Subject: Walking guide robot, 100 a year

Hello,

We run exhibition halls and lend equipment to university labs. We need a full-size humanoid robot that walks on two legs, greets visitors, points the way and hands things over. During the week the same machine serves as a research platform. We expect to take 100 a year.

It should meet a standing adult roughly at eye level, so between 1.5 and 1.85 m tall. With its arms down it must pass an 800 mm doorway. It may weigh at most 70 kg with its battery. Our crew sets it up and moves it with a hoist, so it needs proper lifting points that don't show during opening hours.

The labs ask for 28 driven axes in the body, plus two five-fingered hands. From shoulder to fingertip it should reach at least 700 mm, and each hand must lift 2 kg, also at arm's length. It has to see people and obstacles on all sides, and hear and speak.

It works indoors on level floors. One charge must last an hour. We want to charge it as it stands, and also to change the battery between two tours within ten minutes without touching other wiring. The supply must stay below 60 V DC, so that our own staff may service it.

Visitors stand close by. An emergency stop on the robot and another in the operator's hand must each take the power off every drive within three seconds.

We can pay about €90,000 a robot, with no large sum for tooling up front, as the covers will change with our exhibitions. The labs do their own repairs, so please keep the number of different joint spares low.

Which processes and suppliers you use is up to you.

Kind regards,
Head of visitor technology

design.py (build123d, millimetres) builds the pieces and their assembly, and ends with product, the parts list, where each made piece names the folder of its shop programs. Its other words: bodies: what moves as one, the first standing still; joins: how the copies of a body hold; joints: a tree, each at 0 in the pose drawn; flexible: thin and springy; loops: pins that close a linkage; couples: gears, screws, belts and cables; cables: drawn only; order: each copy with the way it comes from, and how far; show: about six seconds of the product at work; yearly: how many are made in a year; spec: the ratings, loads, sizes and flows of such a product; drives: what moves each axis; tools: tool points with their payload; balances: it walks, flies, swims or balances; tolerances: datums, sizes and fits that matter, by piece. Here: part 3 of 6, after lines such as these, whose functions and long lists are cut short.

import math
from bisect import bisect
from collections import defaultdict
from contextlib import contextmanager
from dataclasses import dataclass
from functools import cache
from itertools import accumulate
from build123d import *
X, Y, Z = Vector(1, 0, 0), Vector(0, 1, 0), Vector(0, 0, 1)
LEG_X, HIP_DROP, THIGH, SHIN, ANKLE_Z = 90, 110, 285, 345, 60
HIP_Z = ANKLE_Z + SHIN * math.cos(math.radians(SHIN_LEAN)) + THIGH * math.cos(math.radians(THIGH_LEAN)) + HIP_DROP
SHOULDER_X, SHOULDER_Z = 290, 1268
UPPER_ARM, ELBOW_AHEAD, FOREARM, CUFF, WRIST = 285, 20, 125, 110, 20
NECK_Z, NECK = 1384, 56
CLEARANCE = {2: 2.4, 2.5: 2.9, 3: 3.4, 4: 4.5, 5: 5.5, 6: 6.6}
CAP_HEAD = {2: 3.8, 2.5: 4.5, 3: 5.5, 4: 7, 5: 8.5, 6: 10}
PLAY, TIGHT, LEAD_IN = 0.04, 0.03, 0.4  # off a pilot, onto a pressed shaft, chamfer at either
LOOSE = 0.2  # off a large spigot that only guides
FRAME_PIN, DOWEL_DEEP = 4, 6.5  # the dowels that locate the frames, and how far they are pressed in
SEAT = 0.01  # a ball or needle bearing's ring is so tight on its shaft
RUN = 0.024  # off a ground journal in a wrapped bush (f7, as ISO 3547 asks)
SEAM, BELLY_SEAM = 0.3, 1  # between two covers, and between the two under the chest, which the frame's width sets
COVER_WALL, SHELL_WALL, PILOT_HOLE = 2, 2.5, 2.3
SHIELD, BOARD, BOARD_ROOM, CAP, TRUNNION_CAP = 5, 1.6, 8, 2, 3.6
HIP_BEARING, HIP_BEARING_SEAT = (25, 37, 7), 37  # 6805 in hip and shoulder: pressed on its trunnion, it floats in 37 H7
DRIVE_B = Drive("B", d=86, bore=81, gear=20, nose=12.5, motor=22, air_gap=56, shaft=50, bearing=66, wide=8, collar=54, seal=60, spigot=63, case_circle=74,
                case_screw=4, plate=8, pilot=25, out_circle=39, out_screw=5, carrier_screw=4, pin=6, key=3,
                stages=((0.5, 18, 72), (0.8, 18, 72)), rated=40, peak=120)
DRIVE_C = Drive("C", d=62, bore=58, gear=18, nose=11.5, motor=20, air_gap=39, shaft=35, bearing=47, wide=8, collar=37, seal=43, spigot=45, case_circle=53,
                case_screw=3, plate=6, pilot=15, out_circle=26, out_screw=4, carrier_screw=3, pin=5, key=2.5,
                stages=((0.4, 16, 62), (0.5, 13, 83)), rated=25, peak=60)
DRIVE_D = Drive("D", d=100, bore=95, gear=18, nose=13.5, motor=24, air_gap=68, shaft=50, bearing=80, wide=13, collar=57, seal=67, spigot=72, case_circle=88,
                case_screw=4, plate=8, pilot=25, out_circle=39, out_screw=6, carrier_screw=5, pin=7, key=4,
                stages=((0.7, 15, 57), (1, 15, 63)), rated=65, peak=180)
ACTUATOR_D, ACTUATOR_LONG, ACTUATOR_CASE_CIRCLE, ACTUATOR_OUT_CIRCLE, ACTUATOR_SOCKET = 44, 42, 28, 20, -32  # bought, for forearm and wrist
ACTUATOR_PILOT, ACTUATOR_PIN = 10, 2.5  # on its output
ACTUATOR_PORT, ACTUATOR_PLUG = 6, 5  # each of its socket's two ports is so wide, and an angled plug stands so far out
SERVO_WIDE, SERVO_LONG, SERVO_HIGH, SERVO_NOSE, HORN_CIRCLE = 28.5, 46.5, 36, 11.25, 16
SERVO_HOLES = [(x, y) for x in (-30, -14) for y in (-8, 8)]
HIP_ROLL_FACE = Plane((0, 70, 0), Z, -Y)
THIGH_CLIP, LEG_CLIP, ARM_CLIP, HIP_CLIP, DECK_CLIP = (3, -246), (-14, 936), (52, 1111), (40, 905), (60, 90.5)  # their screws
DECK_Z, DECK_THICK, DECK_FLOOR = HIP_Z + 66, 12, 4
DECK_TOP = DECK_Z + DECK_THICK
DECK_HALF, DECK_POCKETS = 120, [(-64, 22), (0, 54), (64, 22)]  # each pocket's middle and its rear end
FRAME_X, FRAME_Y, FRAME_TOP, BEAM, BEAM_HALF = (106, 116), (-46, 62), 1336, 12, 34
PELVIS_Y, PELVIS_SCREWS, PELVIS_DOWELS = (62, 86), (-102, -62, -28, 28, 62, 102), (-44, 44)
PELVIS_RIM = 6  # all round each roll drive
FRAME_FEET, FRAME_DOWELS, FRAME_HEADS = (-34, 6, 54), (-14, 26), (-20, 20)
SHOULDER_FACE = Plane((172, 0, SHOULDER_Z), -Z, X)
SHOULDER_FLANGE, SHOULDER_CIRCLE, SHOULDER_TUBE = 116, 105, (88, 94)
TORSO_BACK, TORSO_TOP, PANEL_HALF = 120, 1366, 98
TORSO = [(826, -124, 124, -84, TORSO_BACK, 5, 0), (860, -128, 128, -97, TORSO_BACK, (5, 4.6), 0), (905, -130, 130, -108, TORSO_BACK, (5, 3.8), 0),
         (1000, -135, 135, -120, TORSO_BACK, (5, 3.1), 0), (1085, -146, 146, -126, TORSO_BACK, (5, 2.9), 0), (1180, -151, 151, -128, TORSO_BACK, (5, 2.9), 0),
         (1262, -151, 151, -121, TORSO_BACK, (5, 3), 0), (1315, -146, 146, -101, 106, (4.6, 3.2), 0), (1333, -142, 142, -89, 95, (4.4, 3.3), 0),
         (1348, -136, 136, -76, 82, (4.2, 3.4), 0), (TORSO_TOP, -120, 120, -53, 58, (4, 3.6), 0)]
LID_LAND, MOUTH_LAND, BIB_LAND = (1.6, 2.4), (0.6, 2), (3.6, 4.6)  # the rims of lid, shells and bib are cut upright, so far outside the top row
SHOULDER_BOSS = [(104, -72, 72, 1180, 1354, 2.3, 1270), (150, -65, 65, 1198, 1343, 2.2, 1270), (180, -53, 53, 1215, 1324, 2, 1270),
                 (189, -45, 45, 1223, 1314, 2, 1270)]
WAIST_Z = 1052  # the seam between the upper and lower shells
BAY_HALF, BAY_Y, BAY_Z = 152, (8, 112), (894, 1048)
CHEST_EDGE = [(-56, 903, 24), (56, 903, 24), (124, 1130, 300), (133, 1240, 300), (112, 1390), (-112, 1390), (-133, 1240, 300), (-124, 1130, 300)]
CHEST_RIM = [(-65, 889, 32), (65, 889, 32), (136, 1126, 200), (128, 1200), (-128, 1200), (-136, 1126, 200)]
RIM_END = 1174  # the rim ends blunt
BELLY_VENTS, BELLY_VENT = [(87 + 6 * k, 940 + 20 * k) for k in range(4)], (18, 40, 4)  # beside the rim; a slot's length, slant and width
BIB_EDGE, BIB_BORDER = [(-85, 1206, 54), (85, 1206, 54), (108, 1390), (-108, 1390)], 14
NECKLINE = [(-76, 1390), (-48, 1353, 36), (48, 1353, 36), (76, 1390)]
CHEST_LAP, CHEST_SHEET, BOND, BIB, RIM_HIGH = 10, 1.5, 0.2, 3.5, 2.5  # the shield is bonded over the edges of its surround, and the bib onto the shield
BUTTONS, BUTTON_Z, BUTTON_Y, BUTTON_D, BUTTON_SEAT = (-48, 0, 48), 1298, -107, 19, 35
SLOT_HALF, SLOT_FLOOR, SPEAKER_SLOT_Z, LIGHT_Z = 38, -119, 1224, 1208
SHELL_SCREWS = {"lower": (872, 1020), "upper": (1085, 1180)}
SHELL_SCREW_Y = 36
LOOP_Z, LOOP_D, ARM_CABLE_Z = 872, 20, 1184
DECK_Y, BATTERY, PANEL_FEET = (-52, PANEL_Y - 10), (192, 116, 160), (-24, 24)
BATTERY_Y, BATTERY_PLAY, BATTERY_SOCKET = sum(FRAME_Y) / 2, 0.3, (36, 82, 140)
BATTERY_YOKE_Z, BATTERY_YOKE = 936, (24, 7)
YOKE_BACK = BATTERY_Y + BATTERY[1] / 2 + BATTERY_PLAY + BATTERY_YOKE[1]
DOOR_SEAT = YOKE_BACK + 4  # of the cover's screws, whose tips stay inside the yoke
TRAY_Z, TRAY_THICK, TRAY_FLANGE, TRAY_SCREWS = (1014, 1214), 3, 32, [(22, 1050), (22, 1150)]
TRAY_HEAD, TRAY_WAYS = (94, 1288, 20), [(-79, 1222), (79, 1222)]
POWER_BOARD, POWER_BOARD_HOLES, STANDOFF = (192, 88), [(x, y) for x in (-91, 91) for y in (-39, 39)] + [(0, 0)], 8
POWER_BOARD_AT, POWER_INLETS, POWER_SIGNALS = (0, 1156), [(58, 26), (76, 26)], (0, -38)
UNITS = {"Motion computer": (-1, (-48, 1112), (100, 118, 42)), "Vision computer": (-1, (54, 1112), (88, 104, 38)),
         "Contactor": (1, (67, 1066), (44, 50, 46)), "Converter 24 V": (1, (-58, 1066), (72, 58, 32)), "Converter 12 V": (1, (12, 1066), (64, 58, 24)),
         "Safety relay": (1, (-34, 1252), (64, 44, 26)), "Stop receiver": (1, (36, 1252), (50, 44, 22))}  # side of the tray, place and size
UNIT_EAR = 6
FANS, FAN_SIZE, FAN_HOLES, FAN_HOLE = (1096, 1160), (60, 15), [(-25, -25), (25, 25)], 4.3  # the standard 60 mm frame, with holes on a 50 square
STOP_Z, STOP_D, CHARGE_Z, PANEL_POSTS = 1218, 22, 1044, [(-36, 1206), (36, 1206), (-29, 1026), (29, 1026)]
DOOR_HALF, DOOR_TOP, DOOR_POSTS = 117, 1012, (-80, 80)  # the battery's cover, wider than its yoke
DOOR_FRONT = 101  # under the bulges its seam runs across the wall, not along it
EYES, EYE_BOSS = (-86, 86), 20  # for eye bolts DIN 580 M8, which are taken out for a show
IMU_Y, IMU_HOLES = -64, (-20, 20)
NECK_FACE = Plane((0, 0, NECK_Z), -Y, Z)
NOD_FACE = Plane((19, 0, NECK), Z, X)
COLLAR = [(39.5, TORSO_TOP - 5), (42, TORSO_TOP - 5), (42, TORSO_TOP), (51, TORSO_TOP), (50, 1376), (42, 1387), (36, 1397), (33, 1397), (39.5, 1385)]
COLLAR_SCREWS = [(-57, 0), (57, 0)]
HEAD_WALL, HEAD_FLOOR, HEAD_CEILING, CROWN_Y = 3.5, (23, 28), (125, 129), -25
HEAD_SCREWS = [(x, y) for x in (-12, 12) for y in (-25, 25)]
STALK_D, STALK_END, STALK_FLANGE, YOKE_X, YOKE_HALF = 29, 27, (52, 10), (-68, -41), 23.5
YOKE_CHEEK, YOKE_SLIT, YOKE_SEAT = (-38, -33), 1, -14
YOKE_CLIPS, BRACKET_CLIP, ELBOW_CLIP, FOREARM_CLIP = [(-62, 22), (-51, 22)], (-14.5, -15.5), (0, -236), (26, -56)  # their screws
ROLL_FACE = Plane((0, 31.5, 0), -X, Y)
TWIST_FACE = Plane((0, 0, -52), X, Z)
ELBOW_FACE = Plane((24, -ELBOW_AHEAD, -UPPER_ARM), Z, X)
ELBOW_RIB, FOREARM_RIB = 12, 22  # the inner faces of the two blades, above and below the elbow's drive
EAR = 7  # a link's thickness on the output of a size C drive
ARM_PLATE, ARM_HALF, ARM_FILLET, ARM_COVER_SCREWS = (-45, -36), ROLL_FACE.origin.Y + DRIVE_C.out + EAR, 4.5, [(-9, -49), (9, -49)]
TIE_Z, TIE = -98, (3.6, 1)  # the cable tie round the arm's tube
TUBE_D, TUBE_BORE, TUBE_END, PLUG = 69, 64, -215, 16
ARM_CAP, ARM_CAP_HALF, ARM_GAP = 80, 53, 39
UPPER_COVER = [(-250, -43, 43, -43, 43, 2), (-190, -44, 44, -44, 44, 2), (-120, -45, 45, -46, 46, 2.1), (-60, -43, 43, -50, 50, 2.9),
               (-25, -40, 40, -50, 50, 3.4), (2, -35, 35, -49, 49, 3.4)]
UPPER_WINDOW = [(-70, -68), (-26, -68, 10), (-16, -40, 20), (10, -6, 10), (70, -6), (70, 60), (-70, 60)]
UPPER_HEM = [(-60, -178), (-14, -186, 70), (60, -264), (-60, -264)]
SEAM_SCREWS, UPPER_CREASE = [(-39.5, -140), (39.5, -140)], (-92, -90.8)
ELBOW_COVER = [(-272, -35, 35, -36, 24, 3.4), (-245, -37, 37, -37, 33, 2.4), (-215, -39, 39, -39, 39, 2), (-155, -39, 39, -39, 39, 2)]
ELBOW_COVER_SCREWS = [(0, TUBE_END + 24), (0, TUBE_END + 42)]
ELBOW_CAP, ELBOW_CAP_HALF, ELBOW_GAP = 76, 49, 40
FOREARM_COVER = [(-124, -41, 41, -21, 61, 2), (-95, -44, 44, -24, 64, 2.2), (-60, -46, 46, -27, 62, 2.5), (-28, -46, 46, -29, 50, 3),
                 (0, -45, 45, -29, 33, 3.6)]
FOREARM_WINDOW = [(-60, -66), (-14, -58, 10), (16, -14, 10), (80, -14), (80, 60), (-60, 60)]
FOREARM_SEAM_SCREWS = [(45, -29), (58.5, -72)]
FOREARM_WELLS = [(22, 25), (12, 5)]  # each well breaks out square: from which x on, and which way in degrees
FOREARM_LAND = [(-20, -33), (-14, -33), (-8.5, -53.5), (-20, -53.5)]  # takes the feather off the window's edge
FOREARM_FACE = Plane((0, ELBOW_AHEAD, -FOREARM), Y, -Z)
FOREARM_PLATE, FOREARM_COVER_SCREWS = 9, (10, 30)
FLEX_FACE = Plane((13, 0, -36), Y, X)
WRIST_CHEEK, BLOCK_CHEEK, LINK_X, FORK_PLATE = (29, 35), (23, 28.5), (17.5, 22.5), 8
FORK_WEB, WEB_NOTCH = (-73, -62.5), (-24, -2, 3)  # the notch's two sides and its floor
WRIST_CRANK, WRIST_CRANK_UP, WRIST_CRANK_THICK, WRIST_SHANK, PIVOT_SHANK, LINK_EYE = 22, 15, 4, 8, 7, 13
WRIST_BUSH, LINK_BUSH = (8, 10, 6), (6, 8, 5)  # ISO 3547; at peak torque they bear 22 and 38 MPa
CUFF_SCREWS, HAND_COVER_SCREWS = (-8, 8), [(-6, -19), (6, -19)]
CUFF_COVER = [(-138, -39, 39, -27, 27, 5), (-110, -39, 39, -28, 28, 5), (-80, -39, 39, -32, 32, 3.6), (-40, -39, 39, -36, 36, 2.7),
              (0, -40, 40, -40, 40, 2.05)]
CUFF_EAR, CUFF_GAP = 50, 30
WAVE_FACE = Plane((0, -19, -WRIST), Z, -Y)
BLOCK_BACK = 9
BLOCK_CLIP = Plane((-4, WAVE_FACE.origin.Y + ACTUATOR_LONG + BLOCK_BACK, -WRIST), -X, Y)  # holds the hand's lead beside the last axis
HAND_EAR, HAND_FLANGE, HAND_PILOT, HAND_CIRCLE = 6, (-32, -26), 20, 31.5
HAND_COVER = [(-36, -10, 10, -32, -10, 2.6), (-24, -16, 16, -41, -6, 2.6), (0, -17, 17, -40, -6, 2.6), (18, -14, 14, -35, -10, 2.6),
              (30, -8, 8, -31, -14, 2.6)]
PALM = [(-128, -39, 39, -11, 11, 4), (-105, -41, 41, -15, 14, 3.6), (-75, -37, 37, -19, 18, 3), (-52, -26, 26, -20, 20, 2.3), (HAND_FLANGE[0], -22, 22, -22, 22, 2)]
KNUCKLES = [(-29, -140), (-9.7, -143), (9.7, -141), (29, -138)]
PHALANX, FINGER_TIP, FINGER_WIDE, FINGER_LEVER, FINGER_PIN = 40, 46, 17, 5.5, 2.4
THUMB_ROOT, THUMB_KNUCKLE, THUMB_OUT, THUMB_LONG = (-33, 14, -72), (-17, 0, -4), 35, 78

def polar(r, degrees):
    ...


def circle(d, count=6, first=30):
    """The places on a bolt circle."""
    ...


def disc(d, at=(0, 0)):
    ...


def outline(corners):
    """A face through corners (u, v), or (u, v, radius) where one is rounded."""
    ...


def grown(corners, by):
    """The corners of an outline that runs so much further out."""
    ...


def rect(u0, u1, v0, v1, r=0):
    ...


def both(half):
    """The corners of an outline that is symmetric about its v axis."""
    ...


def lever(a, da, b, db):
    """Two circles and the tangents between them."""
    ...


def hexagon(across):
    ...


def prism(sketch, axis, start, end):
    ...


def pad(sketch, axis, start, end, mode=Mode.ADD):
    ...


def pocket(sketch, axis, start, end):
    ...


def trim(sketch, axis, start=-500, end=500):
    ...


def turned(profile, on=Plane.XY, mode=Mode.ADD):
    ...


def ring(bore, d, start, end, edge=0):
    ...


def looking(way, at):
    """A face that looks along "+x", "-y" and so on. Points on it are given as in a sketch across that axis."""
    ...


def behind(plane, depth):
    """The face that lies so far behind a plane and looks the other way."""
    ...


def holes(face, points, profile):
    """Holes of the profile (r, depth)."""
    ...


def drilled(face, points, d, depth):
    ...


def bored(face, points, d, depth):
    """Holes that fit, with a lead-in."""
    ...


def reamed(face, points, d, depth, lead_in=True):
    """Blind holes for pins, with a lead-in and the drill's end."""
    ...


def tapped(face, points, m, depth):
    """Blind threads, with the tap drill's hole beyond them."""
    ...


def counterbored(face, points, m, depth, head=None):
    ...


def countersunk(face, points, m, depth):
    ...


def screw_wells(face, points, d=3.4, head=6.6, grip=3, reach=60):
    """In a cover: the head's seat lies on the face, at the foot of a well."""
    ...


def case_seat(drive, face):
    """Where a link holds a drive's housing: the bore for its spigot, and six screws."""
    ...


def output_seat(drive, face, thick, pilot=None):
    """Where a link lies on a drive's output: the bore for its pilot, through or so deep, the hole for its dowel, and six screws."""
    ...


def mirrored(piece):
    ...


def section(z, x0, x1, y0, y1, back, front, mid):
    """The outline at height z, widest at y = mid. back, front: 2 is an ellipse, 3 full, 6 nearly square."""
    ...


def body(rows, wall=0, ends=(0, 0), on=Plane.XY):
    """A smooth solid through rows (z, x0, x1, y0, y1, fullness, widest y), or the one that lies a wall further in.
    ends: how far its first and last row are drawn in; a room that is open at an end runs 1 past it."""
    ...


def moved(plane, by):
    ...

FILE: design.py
def arm_limits():
    """The journal and the seat of the shoulder's second bearing, on their sizes as drawn (k7 and H7), and the room for the roll drive between the yoke's halves."""
    y, split = EAR / 2 - ARM_HALF, {"datums": [[sum(YOKE_X) / 2, 0, YOKE_HALF - 1.5]]}
    limits = {"Shoulder yoke": {**split, "features": [{"at": [-30, ROLL_FACE.origin.Y, 0], "place": 0.1}]},
              "Yoke cap": {**split, "features": [{"at": [(HIP_BEARING[0] + SEAT) / 2, y, 0], "size": "js7", "ra": 0.8}, {"at": [0, YOKE_CHEEK[1], 0], "place": 0.1}]},
              "Arm cheek": {"features": [{"at": [HIP_BEARING_SEAT / 2, y, 0], "size": "H7"}]}}
    return {name: {"general": "ISO 2768-mK", **own} for name, own in limits.items()}


PLUG_Z = TUBE_END + PLUG / 2
PLUG_FACES = [looking(way, s * (TUBE_D / 2 - 0.5)) for way, s in (("+x", 1), ("-x", -1), ("+y", 1), ("-y", -1))]


@cache
def make_arm_tube():
    """The twist drive hangs in its head, and the elbow bracket is plugged into its foot."""
    face = TWIST_FACE.origin.Z
    with BuildPart() as part:
        turned([(TUBE_BORE / 2, TUBE_END, LEAD_IN), (TUBE_D / 2, TUBE_END, 0.3), (TUBE_D / 2, face + DRIVE_C.plate, 1), (DRIVE_C.spigot / 2, face + DRIVE_C.plate),
                (DRIVE_C.spigot / 2, face, LEAD_IN), (TUBE_BORE / 2, face)])
        counterbored(TWIST_FACE.offset(DRIVE_C.plate), circle(DRIVE_C.case_circle), DRIVE_C.case_screw, DRIVE_C.plate)
        pocket(rect(-11, 11, face - DRIVE_C.length - 26, face - DRIVE_C.length + 14, 6), "x", -TUBE_D, TUBE_D)  # for plug and cables, on either arm's inner side
        drilled(looking("+x", TUBE_D), ELBOW_COVER_SCREWS, 2.5, 2 * TUBE_D)
        for flat in PLUG_FACES:
            holes(flat, [(0, PLUG_Z)], [(5, -1), (5, 0), (CLEARANCE[5] / 2, 0), (CLEARANCE[5] / 2, 4), (0, 4)])
    return part.part


@cache
def make_cable_tie():
    """Lashes the three leads to the arm's tube, on its +x side, just above their way into it."""
    (wide, thick), r = TIE, TUBE_D / 2

    def loop(by):
        return (disc(2 * (r + by)) + outline([polar(r + by, -35), (r + by + 3.2, -6, 2 + by), (r + by + 3.2, 6, 2 + by), polar(r + by, 35)])).face()

    with BuildPart() as part:
        pad(loop(thick), "z", -wide / 2, wide / 2)
        pad(rect(-3, 3, r, r + 4.5, 1), "z", -3.2, 3.2)
        pocket(loop(0), "z", -wide, wide)
    return part.part


@cache
def make_elbow_bracket():
    face, r = ELBOW_FACE.origin.X, DRIVE_C.d / 2 + 0.5
    axis, under = (-ELBOW_AHEAD, -UPPER_ARM), TUBE_END - 4
    blade = outline([(-16, under), (-16, axis[1] + 44, 14), (axis[0] - r, axis[1] + 18, 24), (axis[0] - r, axis[1] - r, r), (axis[0] + r, axis[1] - r, r),
                     (axis[0] + r, axis[1] + 20, 40), (16, axis[1] + 40, 40), (16, under)])
    with BuildPart() as part:
        pad(blade, "x", ELBOW_RIB, face + DRIVE_C.plate)
        pocket(rect(-70, 40, axis[1] - 40, axis[1] + r + 2), "x", 0, face)
        turned([(0, under), (TUBE_D / 2, under), (TUBE_D / 2, TUBE_END), ((TUBE_BORE - LOOSE) / 2, TUBE_END), ((TUBE_BORE - LOOSE) / 2, TUBE_END + PLUG, LEAD_IN),
                (0, TUBE_END + PLUG)])
        pocket(disc(28, (-4, 0)), "z", under, TUBE_END + PLUG)  # the cable's way
        case_seat(DRIVE_C, ELBOW_FACE)
        tapped(looking("-x", ELBOW_RIB), [ELBOW_CLIP], 3, 6)
        for flat in PLUG_FACES:
            tapped(flat, [(0, PLUG_Z)], 5, 12)
    return part.part


@cache
def make_elbow_cover(side):
    """One half of the black sleeve that tapers from the upper arm to the elbow."""
    if side < 0:
        return mirrored(make_elbow_cover(1))
    with BuildPart() as part:
        add(body(ELBOW_COVER))
        add(body(ELBOW_COVER, COVER_WALL, (-1, -1)), mode=Mode.SUBTRACT)
        ring(TUBE_D + 0.2, TUBE_D + 7, TUBE_END + 18, TUBE_END + 48)  # the land that lies on the tube
        trim(rect(SEAM / 2, 60, -60, 60), "z")
        pocket(disc(ELBOW_CAP + 5, (-ELBOW_AHEAD, -UPPER_ARM)), "x", -60, 60)
        for flat in PLUG_FACES:
            holes(flat, [(0, PLUG_Z)], [(5.2, -10), (5.2, 1), (0, 1)])
        screw_wells(looking("+x", TUBE_D / 2 + 2), ELBOW_COVER_SCREWS, CLEARANCE[2.5], 5.2)
    return part.part


def capped(rows, d, half, on):
    """A limb's cover with a barrel across its top, whose ends are the dished round caps."""
    r, wall = d / 2, COVER_WALL
    add(body(rows))
    turned([(0, 1 - half), (r - 9, 1 - half), (r - 7, -half), (r, -half, 2), (r, half, 2), (r - 7, half), (r - 9, half - 1), (0, half - 1)], on)
    add(body(rows, wall, (-1, wall)), mode=Mode.SUBTRACT)
    turned([(0, 1 + wall - half), (r - wall, 1 + wall - half), (r - wall, half - 1 - wall), (0, half - 1 - wall)], on, Mode.SUBTRACT)


@cache
def upper_arm_skin():
    with BuildPart() as part:
        capped(UPPER_COVER, ARM_CAP, ARM_CAP_HALF, Plane((0, 0, 0), Z, Y))
        add(prism(outline(UPPER_WINDOW), "y", -60, 60) & prism(rect(-ARM_GAP, ARM_GAP, UPPER_WINDOW[0][1] + 1, 80, 10), "x", -80, 80), mode=Mode.SUBTRACT)
        pocket(outline(UPPER_HEM), "y", -60, 60)
        add(prism(disc(150), "z", *UPPER_CREASE) - body(UPPER_COVER, 0.6), mode=Mode.SUBTRACT)
    return part.part


@cache
def make_upper_arm_cover(side):
    """side -1 is the front half of the left arm and the rear half of the right one; side 1 takes the seam's screws."""
    way, inside = "+y" if side > 0 else "-y", body(UPPER_COVER, COVER_WALL / 2)
    with BuildPart() as part:
        add(upper_arm_skin())
        trim(rect(-80, 80, side * SEAM / 2, side * 80), "z")
        for at in ARM_COVER_SCREWS:
            add(inside & prism(disc(9.5, at), "y", side * ARM_HALF, side * 60))
        for at in SEAM_SCREWS:
            add(inside & prism(disc(7, at), "y", side * 30, 0.01 * side))
        screw_wells(looking(way, side * (ARM_HALF + COVER_WALL)), ARM_COVER_SCREWS, head=6.4)
        if side > 0:
            drilled(looking("-y", 0), SEAM_SCREWS, 1.7, 8)
        else:
            screw_wells(looking("-y", -3), SEAM_SCREWS, 2.5, 4.6)
    return part.part


@cache
def make_forearm_frame():
    """From the elbow drive's output to the back of the twist actuator."""
    face, seat = ELBOW_FACE.origin.X + DRIVE_C.out, ACTUATOR_LONG - FOREARM
    with BuildPart() as part:
        pad(outline([(-19, 19, 19), (-19, -12, 19), (2, -56, 20), (2, seat), (38, seat), (38, -50, 20), (19, -8, 20), (19, 19, 19)]), "x", FOREARM_RIB, face + EAR)
        pocket(rect(-60, 60, -44, 40), "x", 0, face)
        pad(rect(-face - EAR, face + EAR, 2, 38), "z", seat, seat + FOREARM_PLATE)
        output_seat(DRIVE_C, moved(ELBOW_FACE, (0, ELBOW_AHEAD, UPPER_ARM)), EAR)
        tapped(looking("-x", FOREARM_RIB), [FOREARM_CLIP], 3, 6)
        counterbored(behind(FOREARM_FACE, ACTUATOR_LONG + FOREARM_PLATE), circle(ACTUATOR_CASE_CIRCLE, 4, 45), 3, FOREARM_PLATE, 4)
        for way, s in (("+x", 1), ("-x", -1)):
            tapped(looking(way, s * (face + EAR)), [(y, seat + FOREARM_PLATE / 2) for y in FOREARM_COVER_SCREWS], 3, 7)
    return part.part

@cache
def forearm_half():
    seat = ELBOW_FACE.origin.X + DRIVE_C.out + EAR
    points = [(y, ACTUATOR_LONG - FOREARM + FOREARM_PLATE / 2) for y in FOREARM_COVER_SCREWS]
    with BuildPart() as part:
        capped(FOREARM_COVER, ELBOW_CAP, ELBOW_CAP_HALF, Plane((0, 0, 0), Z, X))
        pocket(outline(FOREARM_WINDOW), "x", -ELBOW_GAP, ELBOW_GAP)
        pocket(outline(FOREARM_LAND) - disc(ELBOW_CAP), "x", ELBOW_GAP - 4, ELBOW_CAP_HALF)
        trim(rect(SEAM / 2, 80, -80, 80), "z")
        for at in points:
            add(body(FOREARM_COVER, COVER_WALL / 2) & prism(disc(9.5, at), "x", seat, 60))
        for at in FOREARM_SEAM_SCREWS:
            add(body(FOREARM_COVER, COVER_WALL / 2) & prism(disc(7, at), "x", 0.01, 40))
        screw_wells(looking("+x", seat + 3), points, head=6.2)
    return part.part


@cache
def make_forearm_cover(side):
    """Two screws close the seam down the forearm's back; side -1 takes their threads."""
    with BuildPart() as part:
        if side > 0:
            add(forearm_half())
            screw_wells(looking("+x", 3), FOREARM_SEAM_SCREWS, 2.5, 4.6)
            for at, (start, way) in zip(FOREARM_SEAM_SCREWS, FOREARM_WELLS):
                pocket(lever(at, 4.6, Vector(*at) + Vector(*polar(8, way)), 4.6), "x", start, 60)
        else:
            add(mirrored(forearm_half()))
            drilled(looking("+x", 0), FOREARM_SEAM_SCREWS, 1.7, 8)
    return part.part


def actuator_seat(face, thick, pin):
    """Where a link lies on a wrist actuator's output: the bore for its pilot, and the hole for its pin."""
    bored(face, [(0, 0)], ACTUATOR_PILOT, thick)
    drilled(face, [polar(ACTUATOR_OUT_CIRCLE / 2, pin)], ACTUATOR_PIN + 0.1, thick)


@cache
def make_wrist_fork():
    """On the twist actuator's output. It holds the flexing actuator, and the wrist block between its tips.
    A web under the actuator joins the two cheeks, so that the link's pull meets a closed frame."""
    inner, outer = WRIST_CHEEK
    with BuildPart() as part:
        pad(outline(both([(14.5, 0), (14.5, FORK_WEB[0] - 4, 30), (9, -98, 30), (9, -CUFF - 9, 9)])), "x", -outer, outer)
        pocket(rect(-inner, inner, FORK_WEB[1], -FORK_PLATE, 4.5), "y", -20, 20)
        pocket(rect(-inner, inner, -CUFF - 30, FORK_WEB[0], 4.5), "y", -20, 20)
        pocket(rect(LINK_X[0] - 3, LINK_X[1] + 1.5, *FORK_WEB), "y", -20, -8)  # the link's way
        pocket(rect(*WEB_NOTCH[:2], *FORK_WEB), "y", WEB_NOTCH[2], 20)  # the lead lies in it when the wrist is bent in
        drilled(looking("+z", 0), circle(ACTUATOR_OUT_CIRCLE, 4, 45), CLEARANCE[3], FORK_PLATE)
        actuator_seat(looking("+z", 0), FORK_PLATE, 90)
        countersunk(behind(FLEX_FACE, ACTUATOR_LONG + outer - inner), circle(ACTUATOR_CASE_CIRCLE, 4, 45), 3, outer - inner)
        for way, s in (("+x", 1), ("-x", -1)):
            bored(looking(way, s * outer), [(0, -CUFF)], WRIST_BUSH[1], outer - inner)
            tapped(looking(way, s * outer), [(y, -FORK_PLATE / 2 - 0.5) for y in CUFF_SCREWS], 3, 7)
    return part.part


WRIST_LUG = polar(WRIST_CRANK, 180 - WRIST_CRANK_UP)
PIN_SEAT = BLOCK_CHEEK[1] - BLOCK_CHEEK[0]
# At the ends of the range the peak torque puts 1.13 kN in the link, and 170 MPa in the root of a pin's journal.
WRIST_PIN_STEPS = ((LINK_BUSH[0] - RUN, LINK_BUSH[2] + 1), (WRIST_SHANK + TIGHT, PIN_SEAT))
PIVOT_PIN_STEPS = ((WRIST_BUSH[0] - RUN, WRIST_CHEEK[1] - BLOCK_CHEEK[1]), (PIVOT_SHANK + TIGHT, PIN_SEAT))


@cache
def make_wrist_crank():
    """Drawn on the actuator's output, with its pin toward +x. A boss behind makes the pin's seat as long as that in the block."""
    face, at = Plane.XY.offset(WRIST_CRANK_THICK), (WRIST_CRANK, 0)
    with BuildPart() as part:
        pad(lever((0, 0), 29, at, 15), "z", 0, WRIST_CRANK_THICK)
        pad(disc(15, at), "z", WRIST_CRANK_THICK - PIN_SEAT, 0)
        countersunk(face, circle(ACTUATOR_OUT_CIRCLE, 4, 45), 3, WRIST_CRANK_THICK)
        actuator_seat(looking("-z", 0), WRIST_CRANK_THICK, 0)
        bored(face, [at], WRIST_SHANK, PIN_SEAT)
    return part.part


@cache
def make_wrist_link():
    length = CUFF + FLEX_FACE.origin.Z
    with BuildPart() as part:
        pad(rect(-4, 4, -length, 0), "x", *LINK_X)
        for z in (0, -length):
            pad(disc(LINK_EYE, (0, z)), "x", *LINK_X)
        fillet([e for e in part.edges().filter_by(Axis.X) if 1 - length < e.center().Z < -1], 8)
        bored(looking("+x", LINK_X[1]), [(0, 0), (0, -length)], LINK_BUSH[1], LINK_BUSH[2])
    return part.part


@cache
def make_wrist_block():
    """Hangs in the fork, and holds the last actuator by its back."""
    inner, outer = BLOCK_CHEEK
    seat = WAVE_FACE.origin.Y + ACTUATOR_LONG
    with BuildPart() as part:
        pad(outline([(-28.5, 14.5, 7), (-28.5, 0, 7), (0, -9, 10), (9, -20, 10), (seat, -20), (seat, -38), (seat + BLOCK_BACK, -38), (seat + BLOCK_BACK, 0, 6), (4, 8, 10)]), "x", -outer, outer)
        pocket(rect(-inner, inner, -50, 20), "y", -30, seat)
        trim(outline(both([(outer, 20), (outer, -38, 16)])), "y")
        counterbored(behind(WAVE_FACE, ACTUATOR_LONG + BLOCK_BACK), circle(ACTUATOR_CASE_CIRCLE, 4, 45), 3, BLOCK_BACK, 4)
        for way, s in (("+x", 1), ("-x", -1)):
            bored(looking(way, s * outer), [(0, 0)], PIVOT_SHANK, outer - inner)
        bored(looking("+x", outer), [WRIST_LUG], WRIST_SHANK, outer - inner)
        tapped(BLOCK_CLIP, [(0, 0)], 3, 6)
    return part.part


@cache
def make_cuff_cover(side):
    """One half of the lower forearm, which ends in a round ear beside the wrist."""
    if side < 0:
        return mirrored(make_cuff_cover(1))
    points, r = [(y, -FORK_PLATE / 2 - 0.5) for y in CUFF_SCREWS], CUFF_EAR / 2
    with BuildPart() as part:
        add(body(CUFF_COVER))
        add(body(CUFF_COVER, COVER_WALL, (-1, -1)), mode=Mode.SUBTRACT)
        trim(outline(both([(50, 5), (50, -60), (r, -94, 20), (r, -CUFF - r, r)])), "x", SEAM / 2, 60)
        pocket(rect(-CUFF_GAP, CUFF_GAP, -170, -68, 20), "y", -60, 60)
        add(body(CUFF_COVER, COVER_WALL / 2) & prism(rect(-13, 13, -9.5, -0.5, 2), "x", WRIST_CHEEK[1], 60))
        screw_wells(looking("+x", WRIST_CHEEK[1] + COVER_WALL), points, head=6.4)
    return part.part


@cache
def make_hand_bracket():
    face = WAVE_FACE.origin.Y
    with BuildPart() as part:
        pad(outline(both([(15, face - HAND_EAR), (22, -8, 16), (22, 22, 22)])), "z", *HAND_FLANGE)
        pad(outline(both([(15, HAND_FLANGE[0]), (15, 15, 15)])), "y", face - HAND_EAR, face)
        counterbored(looking("-y", face - HAND_EAR), circle(ACTUATOR_OUT_CIRCLE, 4, 45), 3, HAND_EAR)
        actuator_seat(looking("+y", face), HAND_EAR, 90)
        drilled(looking("-y", face - HAND_EAR), HAND_COVER_SCREWS, 3, HAND_EAR)
        counterbored(looking("+z", HAND_FLANGE[1]), circle(HAND_CIRCLE, 4, 45), 3, 6)
        bored(looking("-z", HAND_FLANGE[0]), [(0, 0)], HAND_PILOT, 6)
    return part.part


@cache
def make_wrist_cover():
    """The silver ear on the back of the wrist."""
    face = WAVE_FACE.origin.Y - HAND_EAR
    with BuildPart() as part:
        add(body(HAND_COVER))
        trim(rect(-40, 40, -60, face), "z")
        pocket(rect(2, 30, 12, 40, 4), "y", face - 3.5, face)  # for the link's eye
        screw_wells(looking("-y", face - 3), HAND_COVER_SCREWS, head=6.2)
    return part.part


@cache
def make_actuator_case():
    """The output face is z = 0, and the socket looks along +x."""
    with BuildPart() as part:
        turned([(0, -ACTUATOR_LONG), (ACTUATOR_D / 2, -ACTUATOR_LONG, 1), (ACTUATOR_D / 2, -2, 1), (14.05, -2), (14.05, -10.05), (0, -10.05)])
        drilled(looking("-z", -ACTUATOR_LONG), circle(ACTUATOR_CASE_CIRCLE, 4, 45), 3, 7)
        pocket(rect(-ACTUATOR_PORT, ACTUATOR_PORT, ACTUATOR_SOCKET - ACTUATOR_PORT / 2, ACTUATOR_SOCKET + ACTUATOR_PORT / 2, 1), "x", ACTUATOR_D / 2 - 2, ACTUATOR_D)
    return part.part


@cache
def make_actuator_plug():
    """Drawn in the actuator's frame, in its second port. It is moulded onto its lead, which leaves by its side, toward -y."""
    skin, low, high = ACTUATOR_D / 2, ACTUATOR_SOCKET - ACTUATOR_PORT / 2, ACTUATOR_SOCKET + ACTUATOR_PORT / 2
    with BuildPart() as part:
        pad(rect(skin, skin + ACTUATOR_PLUG, -ACTUATOR_PORT, 0, 0.5), "z", low - 0.5, high + 0.5)
        pad(rect(-ACTUATOR_PORT, 0, low - TIGHT / 2, high + TIGHT / 2, 1), "x", skin - 2, skin + 1)
    return part.part


@cache
def make_actuator_output():
    with BuildPart() as part:
        turned([(0, -10), (14, -10), (14, 0, 0.4), ((ACTUATOR_PILOT - PLAY) / 2, 0), ((ACTUATOR_PILOT - PLAY) / 2, 2, 0.3), (0, 2)])
        pad(disc(ACTUATOR_PIN, (ACTUATOR_OUT_CIRCLE / 2, 0)), "z", 0, 2)
        drilled(Plane.XY, circle(ACTUATOR_OUT_CIRCLE, 4, 45), 3, 8)
    return part.part


# ================================================================ hand, bought whole
PALM_PIN, TIP_PIN = polar(FINGER_LEVER, 40), polar(FINGER_LEVER, 140)  # the coupling link's pins, from the two knuckles


@cache
def make_palm(side=1):
    """Left and right are mirrored but for the knuckles, which take the same fingers."""
    x, y, z = side * THUMB_ROOT[0], *THUMB_ROOT[1:]
    with BuildPart() as part:
        add(body(PALM))
        pad(disc(HAND_PILOT - PLAY), "z", HAND_FLANGE[0], HAND_FLANGE[0] + 3)
        drilled(looking("+z", HAND_FLANGE[0]), circle(HAND_CIRCLE, 4, 45), 3, 7)
        pocket(rect(-70 * side, x + 11 * side, y - 11, 50, 10), "z", z - 14.2, z + 12.2)
        pad(disc(4, (x, y)), "z", z - 18, z + 16)
        for end in (z - 18.2, z + 12.2):
            pad(lever((x, y), 11, (x + 14 * side, y - 8), 16), "z", end, end + 4)
        for u, v in ((side * u, v) for u, v in KNUCKLES):
            pad(lever((0, v + 14), 12, (0, v), 15), "x", u - 3.4, u + 1)
            pad(disc(FINGER_PIN, (0, v)), "x", u - FINGER_WIDE / 2, u + FINGER_WIDE / 2)
            pad(disc(2, (PALM_PIN[0], v + PALM_PIN[1])), "x", u, u + 3.3)
    return part.part


@cache
def make_finger():
    half = FINGER_WIDE / 2
    with BuildPart() as part:
        pad(lever((0, 0), 18, (0, -PHALANX), 16), "x", -half, half)
        fillet(part.edges().filter_by(Axis.X, reverse=True), 3.5)
        pocket(rect(-12, 12, -15, 12), "x", -3.6, 3.6)
        pocket(rect(-12, 12, -PHALANX - 12, 12 - PHALANX), "x", -3.6, 3.6)
        pocket(rect(-6, 6, -PHALANX, 0), "x", 1, 3.6)
        drilled(looking("+x", half), [(0, 0), (0, -PHALANX)], FINGER_PIN + 0.1, FINGER_WIDE)
    return part.part


@cache
def make_finger_tip():
    half = FINGER_WIDE / 2 - 0.5
    with BuildPart() as part:
        add(body([(-FINGER_TIP, -3, 3, 6, 10, 2), (3 - FINGER_TIP, -6, 6, 2, 12, 2.3), (-32, -7.5, 7.5, -3, 10, 2.6), (-22, -half, half, -7, 7, 3), (-10, -half, half, -7, 5, 3)]))
        pad(lever((0, 0), 15, (-1, -13), 9), "x", -3.4, 1)
        pad(disc(FINGER_PIN), "x", -half, half)
        pad(disc(2, TIP_PIN), "x", 0, 3.3)
    return part.part


@cache
def make_finger_link():
    """Drawn about its pin on the palm, with the finger straight."""
    end = (TIP_PIN[0] - PALM_PIN[0], TIP_PIN[1] - PALM_PIN[1] - PHALANX)
    with BuildPart() as part:
        pad(lever((0, 0), 3.6, end, 3.6), "x", 1.2, 3.3)
        drilled(looking("+x", 4), [(0, 0), end], 2.1, 4)
    return part.part


@cache
def make_thumb_base():
    x, _, z = THUMB_KNUCKLE
    with BuildPart() as part:
        pad(disc(13), "z", -14, 12)
        pad(lever((0, z), 16, (x, z), 14), "y", -3, 3)
        pad(disc(3, (x, z)), "y", -9, 9)
        pocket(disc(4.1), "z", -14, 12)
    return part.part


@cache
def make_thumb():
    with BuildPart() as part:
        add(body([(-THUMB_LONG, 8, 13, -3, 3, 2), (4 - THUMB_LONG, 2, 15, -7, 7, 2.3), (-58, -5, 12, -9, 9, 2.6), (-42, -10, 9, -10, 10, 3), (-5, -7, 7, -8, 8, 3)]))
        pad(disc(19), "y", -9, 9)
        pocket(outline([(-12, 12), (-12, -9), (0, -9), (14, -18), (14, 12)]), "y", -3.1, 3.1)
        pocket(disc(3.1), "y", -9, 9)
    return part.part


# ================================================================ torso frame
def on_pelvis(places):
    return [(x, sum(PELVIS_Y) / 2) for x in places]


def on_sides(places):
    return [(s * FRAME_MID, y) for s in (1, -1) for y in places]


@cache
def make_pelvis():
    """The bulkhead behind the hips. Each roll drive stands in a cup, whose rim keeps the seat flat under the pitch drive's torque."""
    r = DRIVE_D.d / 2 + PELVIS_RIM
    with BuildPart() as part:
        pad(outline(both([(109, DECK_Z), (LEG_X + r, HIP_Z + 20, r), (LEG_X + r, HIP_Z - r, r), (LEG_X - r, HIP_Z - r, r), (LEG_X - r, HIP_Z + 10, 30),
                          (14, DECK_Z - 12, 14)])), "y", *PELVIS_Y)
        for s in (1, -1):
            pocket(disc(DRIVE_D.d + 1, (s * LEG_X, HIP_Z)), "y", HIP_ROLL_FACE.origin.Y, PELVIS_Y[1])
            case_seat(DRIVE_D, moved(HIP_ROLL_FACE, (s * LEG_X, 0, HIP_Z)))
        tapped(looking("+z", DECK_Z), on_pelvis(PELVIS_SCREWS), 6, 11.5)
        reamed(looking("+z", DECK_Z), on_pelvis(PELVIS_DOWELS), FRAME_PIN, 6)
    return part.part


FRAME_MID = sum(FRAME_X) / 2


@cache
def make_pelvis_deck():
    """Its apron all but shuts the torso behind, so that the fans draw their air in at the front.
    The hips' leads lie in its two troughs, under the battery's way out.
    It is solid where the hips' torque crosses from the pelvis to the side plates."""
    top, under, (front, back) = looking("+z", DECK_TOP), looking("-z", DECK_Z), DECK_Y
    with BuildPart() as part:
        pad(outline(both([(28, IMU_Y - 12, 6), (28, front, 12), (DECK_HALF, front, 16), (DECK_HALF, back, 50)])), "z", DECK_Z, DECK_TOP)
        for x, end in DECK_POCKETS:
            pocket(rect(x - 28, x + 28, -42, end, 9), "z", DECK_Z + DECK_FLOOR, DECK_TOP)
        for s in (1, -1):
            pocket(rect(s * 32, s * 140, PELVIS_Y[1], 140, 9), "z", DECK_Z + DECK_FLOOR, DECK_TOP)
        counterbored(top, on_pelvis(PELVIS_SCREWS), 6, DECK_THICK, 6.5)
        counterbored(under, on_sides(FRAME_FEET), 5, DECK_THICK)
        reamed(under, on_pelvis(PELVIS_DOWELS), FRAME_PIN, DOWEL_DEEP)
        reamed(top, on_sides(FRAME_DOWELS), FRAME_PIN, DOWEL_DEEP)
        tapped(top, [(x, IMU_Y) for x in IMU_HOLES], 3, 7)
        drilled(under, both([DECK_CLIP]), 3, DECK_FLOOR)
        tapped(looking("+y", back), door_screws()[0], 4, 9)
    return part.part


def shell_screws():
    return [(s * SHELL_SCREW_Y, z) for s in (1, -1) for levels in SHELL_SCREWS.values() for z in levels]


@cache
def make_torso_side():
    """Drawn about its middle plane; the left and the right one are alike."""
    half, (front, back) = (FRAME_X[1] - FRAME_X[0]) / 2, FRAME_Y
    face, r = looking("+x", half), SHOULDER_FLANGE / 2 + 2
    with BuildPart() as part:
        pad(outline([(front, DECK_TOP), (back, DECK_TOP), (back, SHOULDER_Z + 26, 50), (BEAM_HALF, FRAME_TOP), (-BEAM_HALF, FRAME_TOP), (-r, SHOULDER_Z + 26, 50),
                     (-r, SHOULDER_Z - 30, 50), (front, SHOULDER_Z - 70, 50)]), "x", -half, half)
        for low, high, rear in ((DECK_TOP + 20, 930, 28), (942, 1010, 46), (1062, 1138, 28), (1162, 1204, 28)):
            pocket(rect(-28, rear, low, high, 11), "x", -half, half)
        pocket(disc(SHOULDER_TUBE[0] + 4, (0, SHOULDER_Z)), "x", -half, half)
        pocket(rect(-9, 9, 1190, SHOULDER_Z), "x", -half, half)  # for the pitch drive's plug
        drilled(face, [(y, SHOULDER_Z + z) for y, z in circle(SHOULDER_CIRCLE, 6, 0)], 5, 2 * half)
        drilled(face, shell_screws() + TRAY_SCREWS, 4, 2 * half)
        drilled(face, [LEG_CLIP, ARM_CLIP, HIP_CLIP], 3, 2 * half)
        tapped(looking("-z", DECK_TOP), [(0, y) for y in FRAME_FEET], 5, 11)
        tapped(looking("+z", FRAME_TOP), [(0, y) for y in FRAME_HEADS], 4, 11)
        reamed(looking("-z", DECK_TOP), [(0, y) for y in FRAME_DOWELS], FRAME_PIN, 7)
        reamed(looking("+z", FRAME_TOP), [(0, 0)], FRAME_PIN, 7)
        for way, y in zip(("-y", "+y"), FRAME_Y):
            tapped(looking(way, y), [(0, BATTERY_YOKE_Z)], 5, 11)
    return part.part


@cache
def make_shoulder_beam():
    """Its two bosses rise through the collar's lid, so that the hoist's eyes seat on metal."""
    top = FRAME_TOP + BEAM
    with BuildPart() as part:
        pad(rect(-FRAME_X[1], FRAME_X[1], -BEAM_HALF, BEAM_HALF + 8, 6), "z", FRAME_TOP, top)
        for s in (1, -1):
            pocket(rect(s * 18, s * 50, -24, 32, 9), "z", FRAME_TOP, top)
        for x in EYES:
            pad(disc(EYE_BOSS, (x, 0)), "z", top, TORSO_TOP)
        counterbored(looking("+z", top), on_sides(FRAME_HEADS), 4, BEAM)
        bored(looking("-z", FRAME_TOP), on_sides([0]), FRAME_PIN, BEAM)
        drilled(behind(NECK_FACE, SERVO_HIGH + BEAM), SERVO_HOLES, CLEARANCE[2.5], BEAM)
        tapped(looking("+z", TORSO_TOP), [(x, 0) for x in EYES], 8, 16)
        tapped(looking("+z", top), COLLAR_SCREWS, 3, 7)
    return part.part


@cache
def make_shoulder_housing():
    """A cup on the torso's side, with the shoulder pitch drive in it. Drawn on that drive's axis."""
    foot, (bore, tube) = FRAME_X[1] - SHOULDER_FACE.origin.X, SHOULDER_TUBE
    pilot = (bore + 4 - LOOSE) / 2
    with BuildPart() as part:
        turned([(bore / 2, foot - 1.5), (pilot, foot - 1.5, LEAD_IN), (pilot, foot), (SHOULDER_FLANGE / 2, foot, 0.4), (SHOULDER_FLANGE / 2, foot + 6, 0.4),
                (tube / 2, foot + 6), (tube / 2, DRIVE_B.plate, 2), (DRIVE_B.spigot / 2, DRIVE_B.plate), (DRIVE_B.spigot / 2, 0, LEAD_IN), (bore / 2, 0)])
        counterbored(Plane.XY.offset(DRIVE_B.plate), circle(DRIVE_B.case_circle), DRIVE_B.case_screw, DRIVE_B.plate)
        drilled(Plane.XY.offset(foot + 6), circle(SHOULDER_CIRCLE), CLEARANCE[5], 6)
    return part.part


@cache
def make_battery_yoke():
    """One before the battery and one behind it, screwed to the edges of the torso's sides. Its horns fill the room between those and the pack."""
    (high, thick), half = BATTERY_YOKE, BATTERY[0] / 2 + BATTERY_PLAY
    edge, floor = FRAME_Y[1] - BATTERY_Y, BATTERY[1] / 2 + BATTERY_PLAY
    with BuildPart() as part:
        pad(outline(both([(FRAME_X[1] - 0.5, floor + thick), (FRAME_X[1] - 0.5, edge), (FRAME_X[0] - LOOSE, edge), (FRAME_X[0] - LOOSE, edge - 10), (half, edge - 10),
                          (half, floor)])), "z", -high / 2, high / 2)
        drilled(looking("+y", floor + thick), on_sides([0]), CLEARANCE[5], floor + thick - edge)
        drilled(looking("+y", floor + thick), [(x, 0) for x in DOOR_POSTS], 4, thick)
    return part.part


def unit_screws(name):
    _, (x, z), (_, high, _) = UNITS[name]
    return [(x, z + s * (high / 2 + UNIT_EAR)) for s in (1, -1)]


def tray_threads():
    return [at for name in UNITS for at in unit_screws(name)] + [(POWER_BOARD_AT[0] + x, POWER_BOARD_AT[1] + z) for x, z in POWER_BOARD_HOLES]


@cache
def make_equipment_tray():
    """Carries the computers in front and the power parts behind, and braces the frame."""
    half, t = FRAME_X[0], TRAY_THICK
    with BuildPart() as part:
        pad(outline(both([(half, 0, 2 * t), (half, TRAY_FLANGE), (half - t, TRAY_FLANGE), (half - t, t, t)])), "z", *TRAY_Z)
        pad(outline(both([(TRAY_HEAD[0], TRAY_Z[1]), TRAY_HEAD])), "y", 0, t)
        drilled(looking("-y", 0), tray_threads(), 3, t)
        drilled(looking("-y", 0), PANEL_POSTS, 4, t)
        drilled(looking("-y", 0), TRAY_WAYS, 14, t)
        drilled(looking("+x", half), TRAY_SCREWS, 5, 2 * half)
    return part.part


# ================================================================ torso covers
@cache
def torso_flank():
    """The hollow torso with the rim round the chest shield, the left shoulder's boss and the bulge on its flank, open at the top and bottom."""
    on, wall = Plane((0, 0, 0), Y, X), SHELL_WALL
    with BuildPart() as part:
        add(body(TORSO))
        add(body(TORSO, -RIM_HIGH) & prism((outline(CHEST_RIM) - outline(grown(CHEST_EDGE, 2 * SEAM)) - rect(-200, 200, RIM_END, TORSO_TOP)).face(), "y", -200, 0))
        add(body(SHOULDER_BOSS, on=on))
        pad(rect(60, BAY_HALF, *BAY_Y, 22), "z", *BAY_Z)
        add(body(TORSO, wall, (-1, -1)), mode=Mode.SUBTRACT)
        add(body(SHOULDER_BOSS, wall, (-1, wall), on), mode=Mode.SUBTRACT)
        pocket(rect(60, BAY_HALF - wall, BAY_Y[0] + wall, BAY_Y[1] - wall, 22 - wall), "z", BAY_Z[0] + wall, BAY_Z[1] - wall)
        pocket(top_edge(*MOUTH_LAND), "z", TORSO_TOP - 10, TORSO_TOP + 2)
        pocket(disc(STALK_FLANGE[0] + 3, (0, SHOULDER_Z)), "x", 0, 200)
        pocket(lever((-5, ARM_CABLE_Z), 13, (5, ARM_CABLE_Z), 13), "x", 0, 200)
        pocket(lever((0, LOOP_Z + 8), LOOP_D + 4, (0, LOOP_Z - 18), LOOP_D + 4), "x", 0, 200)
    return part.part


def top_edge(wider, deeper):
    """The outline of the torso's top, so much further out."""
    _, x0, x1, y0, y1, fullness, mid = TORSO[-1]
    return Face(section(0, x0 - wider, x1 + wider, y0 - deeper, y1 + deeper, *fullness, mid))


def torso_shell(side, level, inner):
    """The front (-1) or back (1) of the flank, above or below the waist, with the bosses that reach in to the frame."""
    low, high = (800, WAIST_Z - SEAM / 2) if level == "lower" else (WAIST_Z + SEAM / 2, TORSO_TOP - SHELL_WALL - SEAM)
    points = [(side * SHELL_SCREW_Y, z) for z in SHELL_SCREWS[level]]
    add(torso_flank() & prism(rect(side * SEAM / 2, side * 200, low, high), "x", inner, 250))
    for y, z in points:
        boss = prism(disc(12, (y, z)), "x", FRAME_X[1], BAY_HALF - 1)
        add(boss if y > 0 and BAY_Z[0] < z < BAY_Z[1] else body(TORSO, SHELL_WALL / 2) & boss)
    screw_wells(looking("+x", FRAME_X[1] + 3), points, 5, 8)


@cache
def make_front_shell(level, side=1):
    """A quarter of the dark surround of the chest shield."""
    if side < 0:
        return mirrored(make_front_shell(level))
    with BuildPart() as part:
        torso_shell(-1, level, (BELLY_SEAM if level == "lower" else SEAM) / 2)
        pocket(outline(grown(CHEST_EDGE, -CHEST_LAP)) & rect(-200, 200, 800, NECKLINE[1][1] - CHEST_LAP), "y", -200, FRAME_Y[0])
        if level == "lower":
            (run, rise), wide = polar(*BELLY_VENT[:2]), BELLY_VENT[2]
            for x, z in BELLY_VENTS:
                pocket(lever((x, z), wide, (x + run, z + rise), wide), "y", -200, FRAME_Y[0])
    return part.part


@cache
def make_back_shell(level, side=1):
    if side < 0:
        return mirrored(make_back_shell(level))
    with BuildPart() as part:
        torso_shell(1, level, PANEL_HALF + SEAM)
        if level == "lower":
            pocket(rect(0, DOOR_HALF + BELLY_SEAM, 800, DOOR_TOP + BELLY_SEAM), "y", DOOR_FRONT - BELLY_SEAM, 200)
    return part.part


def door_screws():
    """Those on the deck's standoffs, and those in the rear yoke."""
    return [(x, DECK_Z + DECK_THICK / 2) for x in PANEL_FEET], [(x, BATTERY_YOKE_Z) for x in DOOR_POSTS]


def panel_holes():
    """By diameter: the fans' screws, its own screws, the air's outlets, the charging socket, and the stop button (IEC 60947-5-1, 22 mm)."""
    return {CLEARANCE[4]: [(u, z + v) for z in FANS for u, v in FAN_HOLES], 5: PANEL_POSTS, 10: [(u, z + v) for z in FANS for u, v in circle(42, 10, 0)],
            BUTTON_D + 0.5: [(0, CHARGE_Z)], STOP_D + 0.5: [(0, STOP_Z)]}


@cache
def make_battery_cover():
    """A door without any wiring. Behind it the rear yoke's two screws lie open, and the pack slides straight out."""
    feet, posts = door_screws()
    with BuildPart() as part:
        add(torso_flank() & prism(rect(0, DOOR_HALF, 800, DOOR_TOP), "y", DOOR_FRONT, 200))
        mirror(about=Plane.YZ)
        for at in posts:
            add(body(TORSO, SHELL_WALL / 2) & prism(disc(13, at), "y", YOKE_BACK, 200))
        screw_wells(looking("+y", DOOR_SEAT), posts, 5, 8.5, grip=DOOR_SEAT - YOKE_BACK)
        drilled(looking("+y", TORSO_BACK + 1), feet, 5, 6)
    return part.part


@cache
def make_back_panel():
    """The formed panel over it, with the fans, the stop button and the charging socket."""
    with BuildPart() as part:
        add(body(TORSO))
        add(body(TORSO, SHELL_WALL, (-1, -1)), mode=Mode.SUBTRACT)
        trim(rect(-PANEL_HALF, PANEL_HALF, DOOR_TOP + BELLY_SEAM, TORSO_TOP - SHELL_WALL - SEAM), "y", 0, 200)
        for d, points in panel_holes().items():
            drilled(looking("+y", TORSO_BACK + 1), points, d, 6)
    return part.part


def chest_slots(by=0):
    return [rect(-SLOT_HALF - by, SLOT_HALF + by, z - 4 - by, z + 4 + by, 3.5 + by) for z in (LIGHT_Z, SPEAKER_SLOT_Z)]


def chest_pocket(by=0):
    return rect(-SLOT_HALF - 2.5 - by, SLOT_HALF + 2.5 + by, LIGHT_Z - 6.5 - by, SPEAKER_SLOT_Z + 6.5 + by, 6 + by)


@cache
def make_chest_shield():
    """Pressed from aluminium sheet; the seats on the back of the bib pass through it."""
    with BuildPart() as part:
        add(body(TORSO, -BOND - CHEST_SHEET))
        add(body(TORSO, -BOND, (-1, -1)), mode=Mode.SUBTRACT)
        trim(outline(CHEST_EDGE) - outline(NECKLINE), "y", -200, -24)
        drilled(looking("-y", -200), [(x, BUTTON_Z) for x in BUTTONS], BUTTON_SEAT + 1, 200)
        pocket(chest_pocket(0.5), "y", -200, 0)
    return part.part


@cache
def make_chest_bib():
    """The raised panel under the neck, with a lower border, the seats of three buttons, the loudspeaker bar and the light bar."""
    under, buttons = -2 * BOND - CHEST_SHEET, [(x, BUTTON_Z) for x in BUTTONS]
    middle = body(TORSO, under - BIB / 2)
    with BuildPart() as part:
        add(body(TORSO, under - BIB))
        add(body(TORSO, under, (-1, -1)), mode=Mode.SUBTRACT)
        trim(outline(BIB_EDGE) - outline(NECKLINE), "y", -200, 0)
        border = (outline(grown(BIB_EDGE, 2)) - outline(grown(BIB_EDGE, -BIB_BORDER)) + rect(-SLOT_HALF - 1, SLOT_HALF + 1, LIGHT_Z, SPEAKER_SLOT_Z - 2)).face()
        add(prism(border, "y", -200, 0) - body(TORSO, under - 0.4 * BIB, (-1, -1)), mode=Mode.SUBTRACT)
        pocket(top_edge(*BIB_LAND), "z", TORSO_TOP - 10, TORSO_TOP + 2)
        chamfer(part.edges().sort_by_distance((0, FRAME_Y[0], NECKLINE[1][1]))[0], 1.5)  # takes the thin lip off the neckline
        add([middle & prism(disc(BUTTON_SEAT, at), "y", -200, BUTTON_Y + 3) for at in buttons])
        screw_wells(looking("-y", BUTTON_Y), buttons, BUTTON_D + 0.5, 30.5, 12)
        add(middle & prism(chest_pocket(), "y", -200, SLOT_FLOOR + 2))
        for slot in chest_slots(0.2):
            pocket(slot, "y", -200, SLOT_FLOOR)
        drilled(looking("-y", SLOT_FLOOR), [(0, LIGHT_Z), (0, SPEAKER_SLOT_Z)], 5, 2)
    return part.part

# ================================================================ electrics
@cache
def make_battery():
    """Slides in from behind on the deck, and is shut in by the two yokes and the buffer."""
    (wide, deep, high), (left, right, level) = BATTERY, BATTERY_SOCKET
    with BuildPart() as part:
        pad(rect(-wide / 2, wide / 2, 0, high, 8), "y", -deep / 2, deep / 2)
        pad(rect(-50, 50, 54, 66, 4), "y", deep / 2, deep / 2 + 25)
        pocket(rect(-40, 40, deep / 2, deep / 2 + 18, 4), "z", 50, 70)
        pocket(rect(left, right, level - 6, level + 6, 3), "y", deep / 2 - 4, deep / 2)  # keyed socket: power, charging, auxiliary outlet, on/off
    return part.part


@cache
def make_unit(name):
    """A bought box on the tray, with an ear at each end. A computer has a fan among its fins, and a sole that passes heat to the tray."""
    wide, high, deep = UNITS[name][2]
    with BuildPart() as part:
        pad(rect(-wide / 2, wide / 2, -high / 2, high / 2, 20 if name == "Contactor" else 5), "z", 1, deep)
        for s in (1, -1):
            pad(rect(-10, 10, s * (high / 2 - 4), s * (high / 2 + 2 * UNIT_EAR), 4), "z", 0, 3)
        drilled(Plane.XY.offset(3), [(0, s * (high / 2 + UNIT_EAR)) for s in (1, -1)], CLEARANCE[3], 3)
        if "computer" in name:
            pad(rect(12 - wide / 2, wide / 2 - 12, -6, high / 2 - 6, 5), "z", 0, 1)
            pocket(disc(60) - disc(24), "z", deep - 12, deep)
        if "computer" in name or "Converter" in name:
            add([prism(rect(x - 2.5, x + 2.5, -high, high), "z", deep - 7, deep) for x in range(12 - wide // 2, wide // 2 - 6, 10)], mode=Mode.SUBTRACT)
    return part.part


@cache
def make_power_board():
    with BuildPart() as part:
        pad(rect(-POWER_BOARD[0] / 2, POWER_BOARD[0] / 2, -POWER_BOARD[1] / 2, POWER_BOARD[1] / 2), "z", 0, BOARD)
        drilled(Plane.XY.offset(BOARD), POWER_BOARD_HOLES, 3.2, BOARD)
        drilled(Plane.XY.offset(BOARD), POWER_INLETS, 5.3, BOARD)
    return part.part


@cache
def make_standoff(m, length, stud):
    with BuildPart() as part:
        pad(hexagon(CAP_HEAD[m]), "z", 0, length)
        pad(disc(m), "z", -stud, 0)
        pocket(disc(m), "z", length - 2 * m, length)
    return part.part


@cache
def make_battery_buffer():
    """Grips the tray's lower edge, and is squeezed by an eighth as the battery slides under it."""
    edge, t = TRAY_Z[0], TRAY_THICK
    tip = DECK_TOP + BATTERY[2] - 1.4
    with BuildPart() as part:
        pad(outline([(0, edge), (0, edge + 8), (-2, edge + 8), (-2, edge - 2), (-1, tip, 2), (t + 1, tip, 2), (t + 2, edge - 2), (t + 2, edge + 8), (t, edge + 8),
                     (t, edge)]), "x", -40, 40)
    return part.part


@cache
def make_grommet():
    with BuildPart() as part:
        turned([(5.5, -1.5), (8.5, -1.5, 0.8), (8.5, 0), (7, 0), (7, TRAY_THICK), (7.5, TRAY_THICK), (6.5, TRAY_THICK + 1.5), (5.5, TRAY_THICK + 1.5)])
    return part.part


@cache
def make_inertial_unit():
    with BuildPart() as part:
        pad(rect(-25, 25, -12, 12, 4), "z", 0, 3)
        pad(rect(-15, 15, -12, 12, 2), "z", 3, 16)
        drilled(Plane.XY.offset(3), [(x, 0) for x in IMU_HOLES], CLEARANCE[3], 3)
    return part.part


@cache
def make_fan():
    size, thick = FAN_SIZE
    with BuildPart() as part:
        pad(rect(-size / 2, size / 2, -size / 2, size / 2, 4), "z", 0, thick)
        pocket(disc(size - 3), "z", 0, thick)
        pad(disc(24), "z", 1, thick - 1)
        for k in range(7):
            pad(lever(polar(10, k * 360 / 7), 1.5, polar(28.5, k * 360 / 7 + 30), 1.5), "z", 2, thick - 2)
        drilled(Plane.XY.offset(thick), both(FAN_HOLES), FAN_HOLE, thick)
    return part.part


@cache
def make_stop_button():
    with BuildPart() as part:
        turned([(0, -34), (9, -34), (9, -14), (STOP_D / 2, -14), (STOP_D / 2, 0), (15, 0), (15, 5), (9, 5), (9, 11), (20, 11), (20, 22, 4), (0, 22)])
    return part.part


@cache
def make_chest_button():
    with BuildPart() as part:
        turned([(0, -26), (7, -26), (7, -14), (BUTTON_D / 2, -14), (BUTTON_D / 2, 0), (14.5, 0), (14.5, 5, 1.5), (10, 5), (10, 4), (9, 4), (9, 6, 0.6), (0, 6)])
    return part.part


@cache
def make_charging_socket():
    with BuildPart() as part:
        turned([(0, -22), (7, -22), (7, -14), (BUTTON_D / 2, -14), (BUTTON_D / 2, 0), (12.5, 0), (12.5, 3, 1), (5.5, 3), (5.5, -9), (0, -9)])
    return part.part


@cache
def make_chest_bar():
    """The light bar, and the bar with the loudspeaker and microphones."""
    with BuildPart() as part:
        pad(rect(-SLOT_HALF, SLOT_HALF, -4, 4, 3.5), "z", 0, 11)
    return part.part


# ================================================================ neck and head
@cache
def make_servo_case():
    """The horn's face is z = 0, and the near end of the case lies toward +x."""
    with BuildPart() as part:
        pad(rect(SERVO_NOSE - SERVO_LONG, SERVO_NOSE, -SERVO_WIDE / 2, SERVO_WIDE / 2, 3), "z", -SERVO_HIGH, -2.1)
        pocket(disc(20.6), "z", -7.05, 0)
        drilled(looking("-z", -SERVO_HIGH), SERVO_HOLES, 2.5, 6)
    return part.part


@cache
def make_servo_horn():
    with BuildPart() as part:
        pad(disc(20.5), "z", -7, 0)
        drilled(Plane.XY, circle(HORN_CIRCLE, 4, 45), 2.5, 6)
    return part.part


@cache
def make_neck_collar():
    """The lid on the shoulders, which rises to a cone round the neck."""
    foot = FRAME_TOP + BEAM
    with BuildPart() as part:
        add(body(TORSO))
        trim(top_edge(*LID_LAND) - disc(2 * COLLAR[0][0] + 1), "z", TORSO_TOP - SHELL_WALL, TORSO_TOP + 1)
        turned(COLLAR)
        for at in COLLAR_SCREWS:
            pad(disc(10, at), "z", foot, TORSO_TOP - 1)
        screw_wells(looking("+z", foot + 3), COLLAR_SCREWS)
        drilled(looking("+z", TORSO_TOP), [(x, 0) for x in EYES], EYE_BOSS + 1, SHELL_WALL)
    return part.part


@cache
def make_neck_yoke():
    seat = NOD_FACE.origin.X - SERVO_HIGH
    with BuildPart() as part:
        pad(outline([(seat - 4, -15), (15, -15, 15), (15, 15, 15), (seat - 4, 15)]), "z", 0, 12)
        pad(outline(both([(15, 0), (15, NECK - 8, 6)])), "x", seat - 4, seat)
        counterbored(looking("+z", 12), circle(HORN_CIRCLE, 4, 45), 2.5, 12, 8)
        drilled(behind(NOD_FACE, SERVO_HIGH + 4), SERVO_HOLES, CLEARANCE[2.5], 4)
    return part.part


@cache
def make_head_bracket():
    face, top = NOD_FACE.origin.X, HEAD_FLOOR[0]
    with BuildPart() as part:
        pad(outline([(-18, -31, 6), (face + 4, -31), (face + 4, 31), (-18, 31, 6)]), "z", top - 4, top)
        pad(outline(both([(13, top), (13, -13, 13)])), "x", face, face + 4)
        drilled(NOD_FACE.offset(4).shift_origin((face + 4, 0, 0)), circle(HORN_CIRCLE, 4, 45), CLEARANCE[2.5], 4)
        drilled(looking("+z", top), HEAD_SCREWS, 3.4, 4)
    return part.part
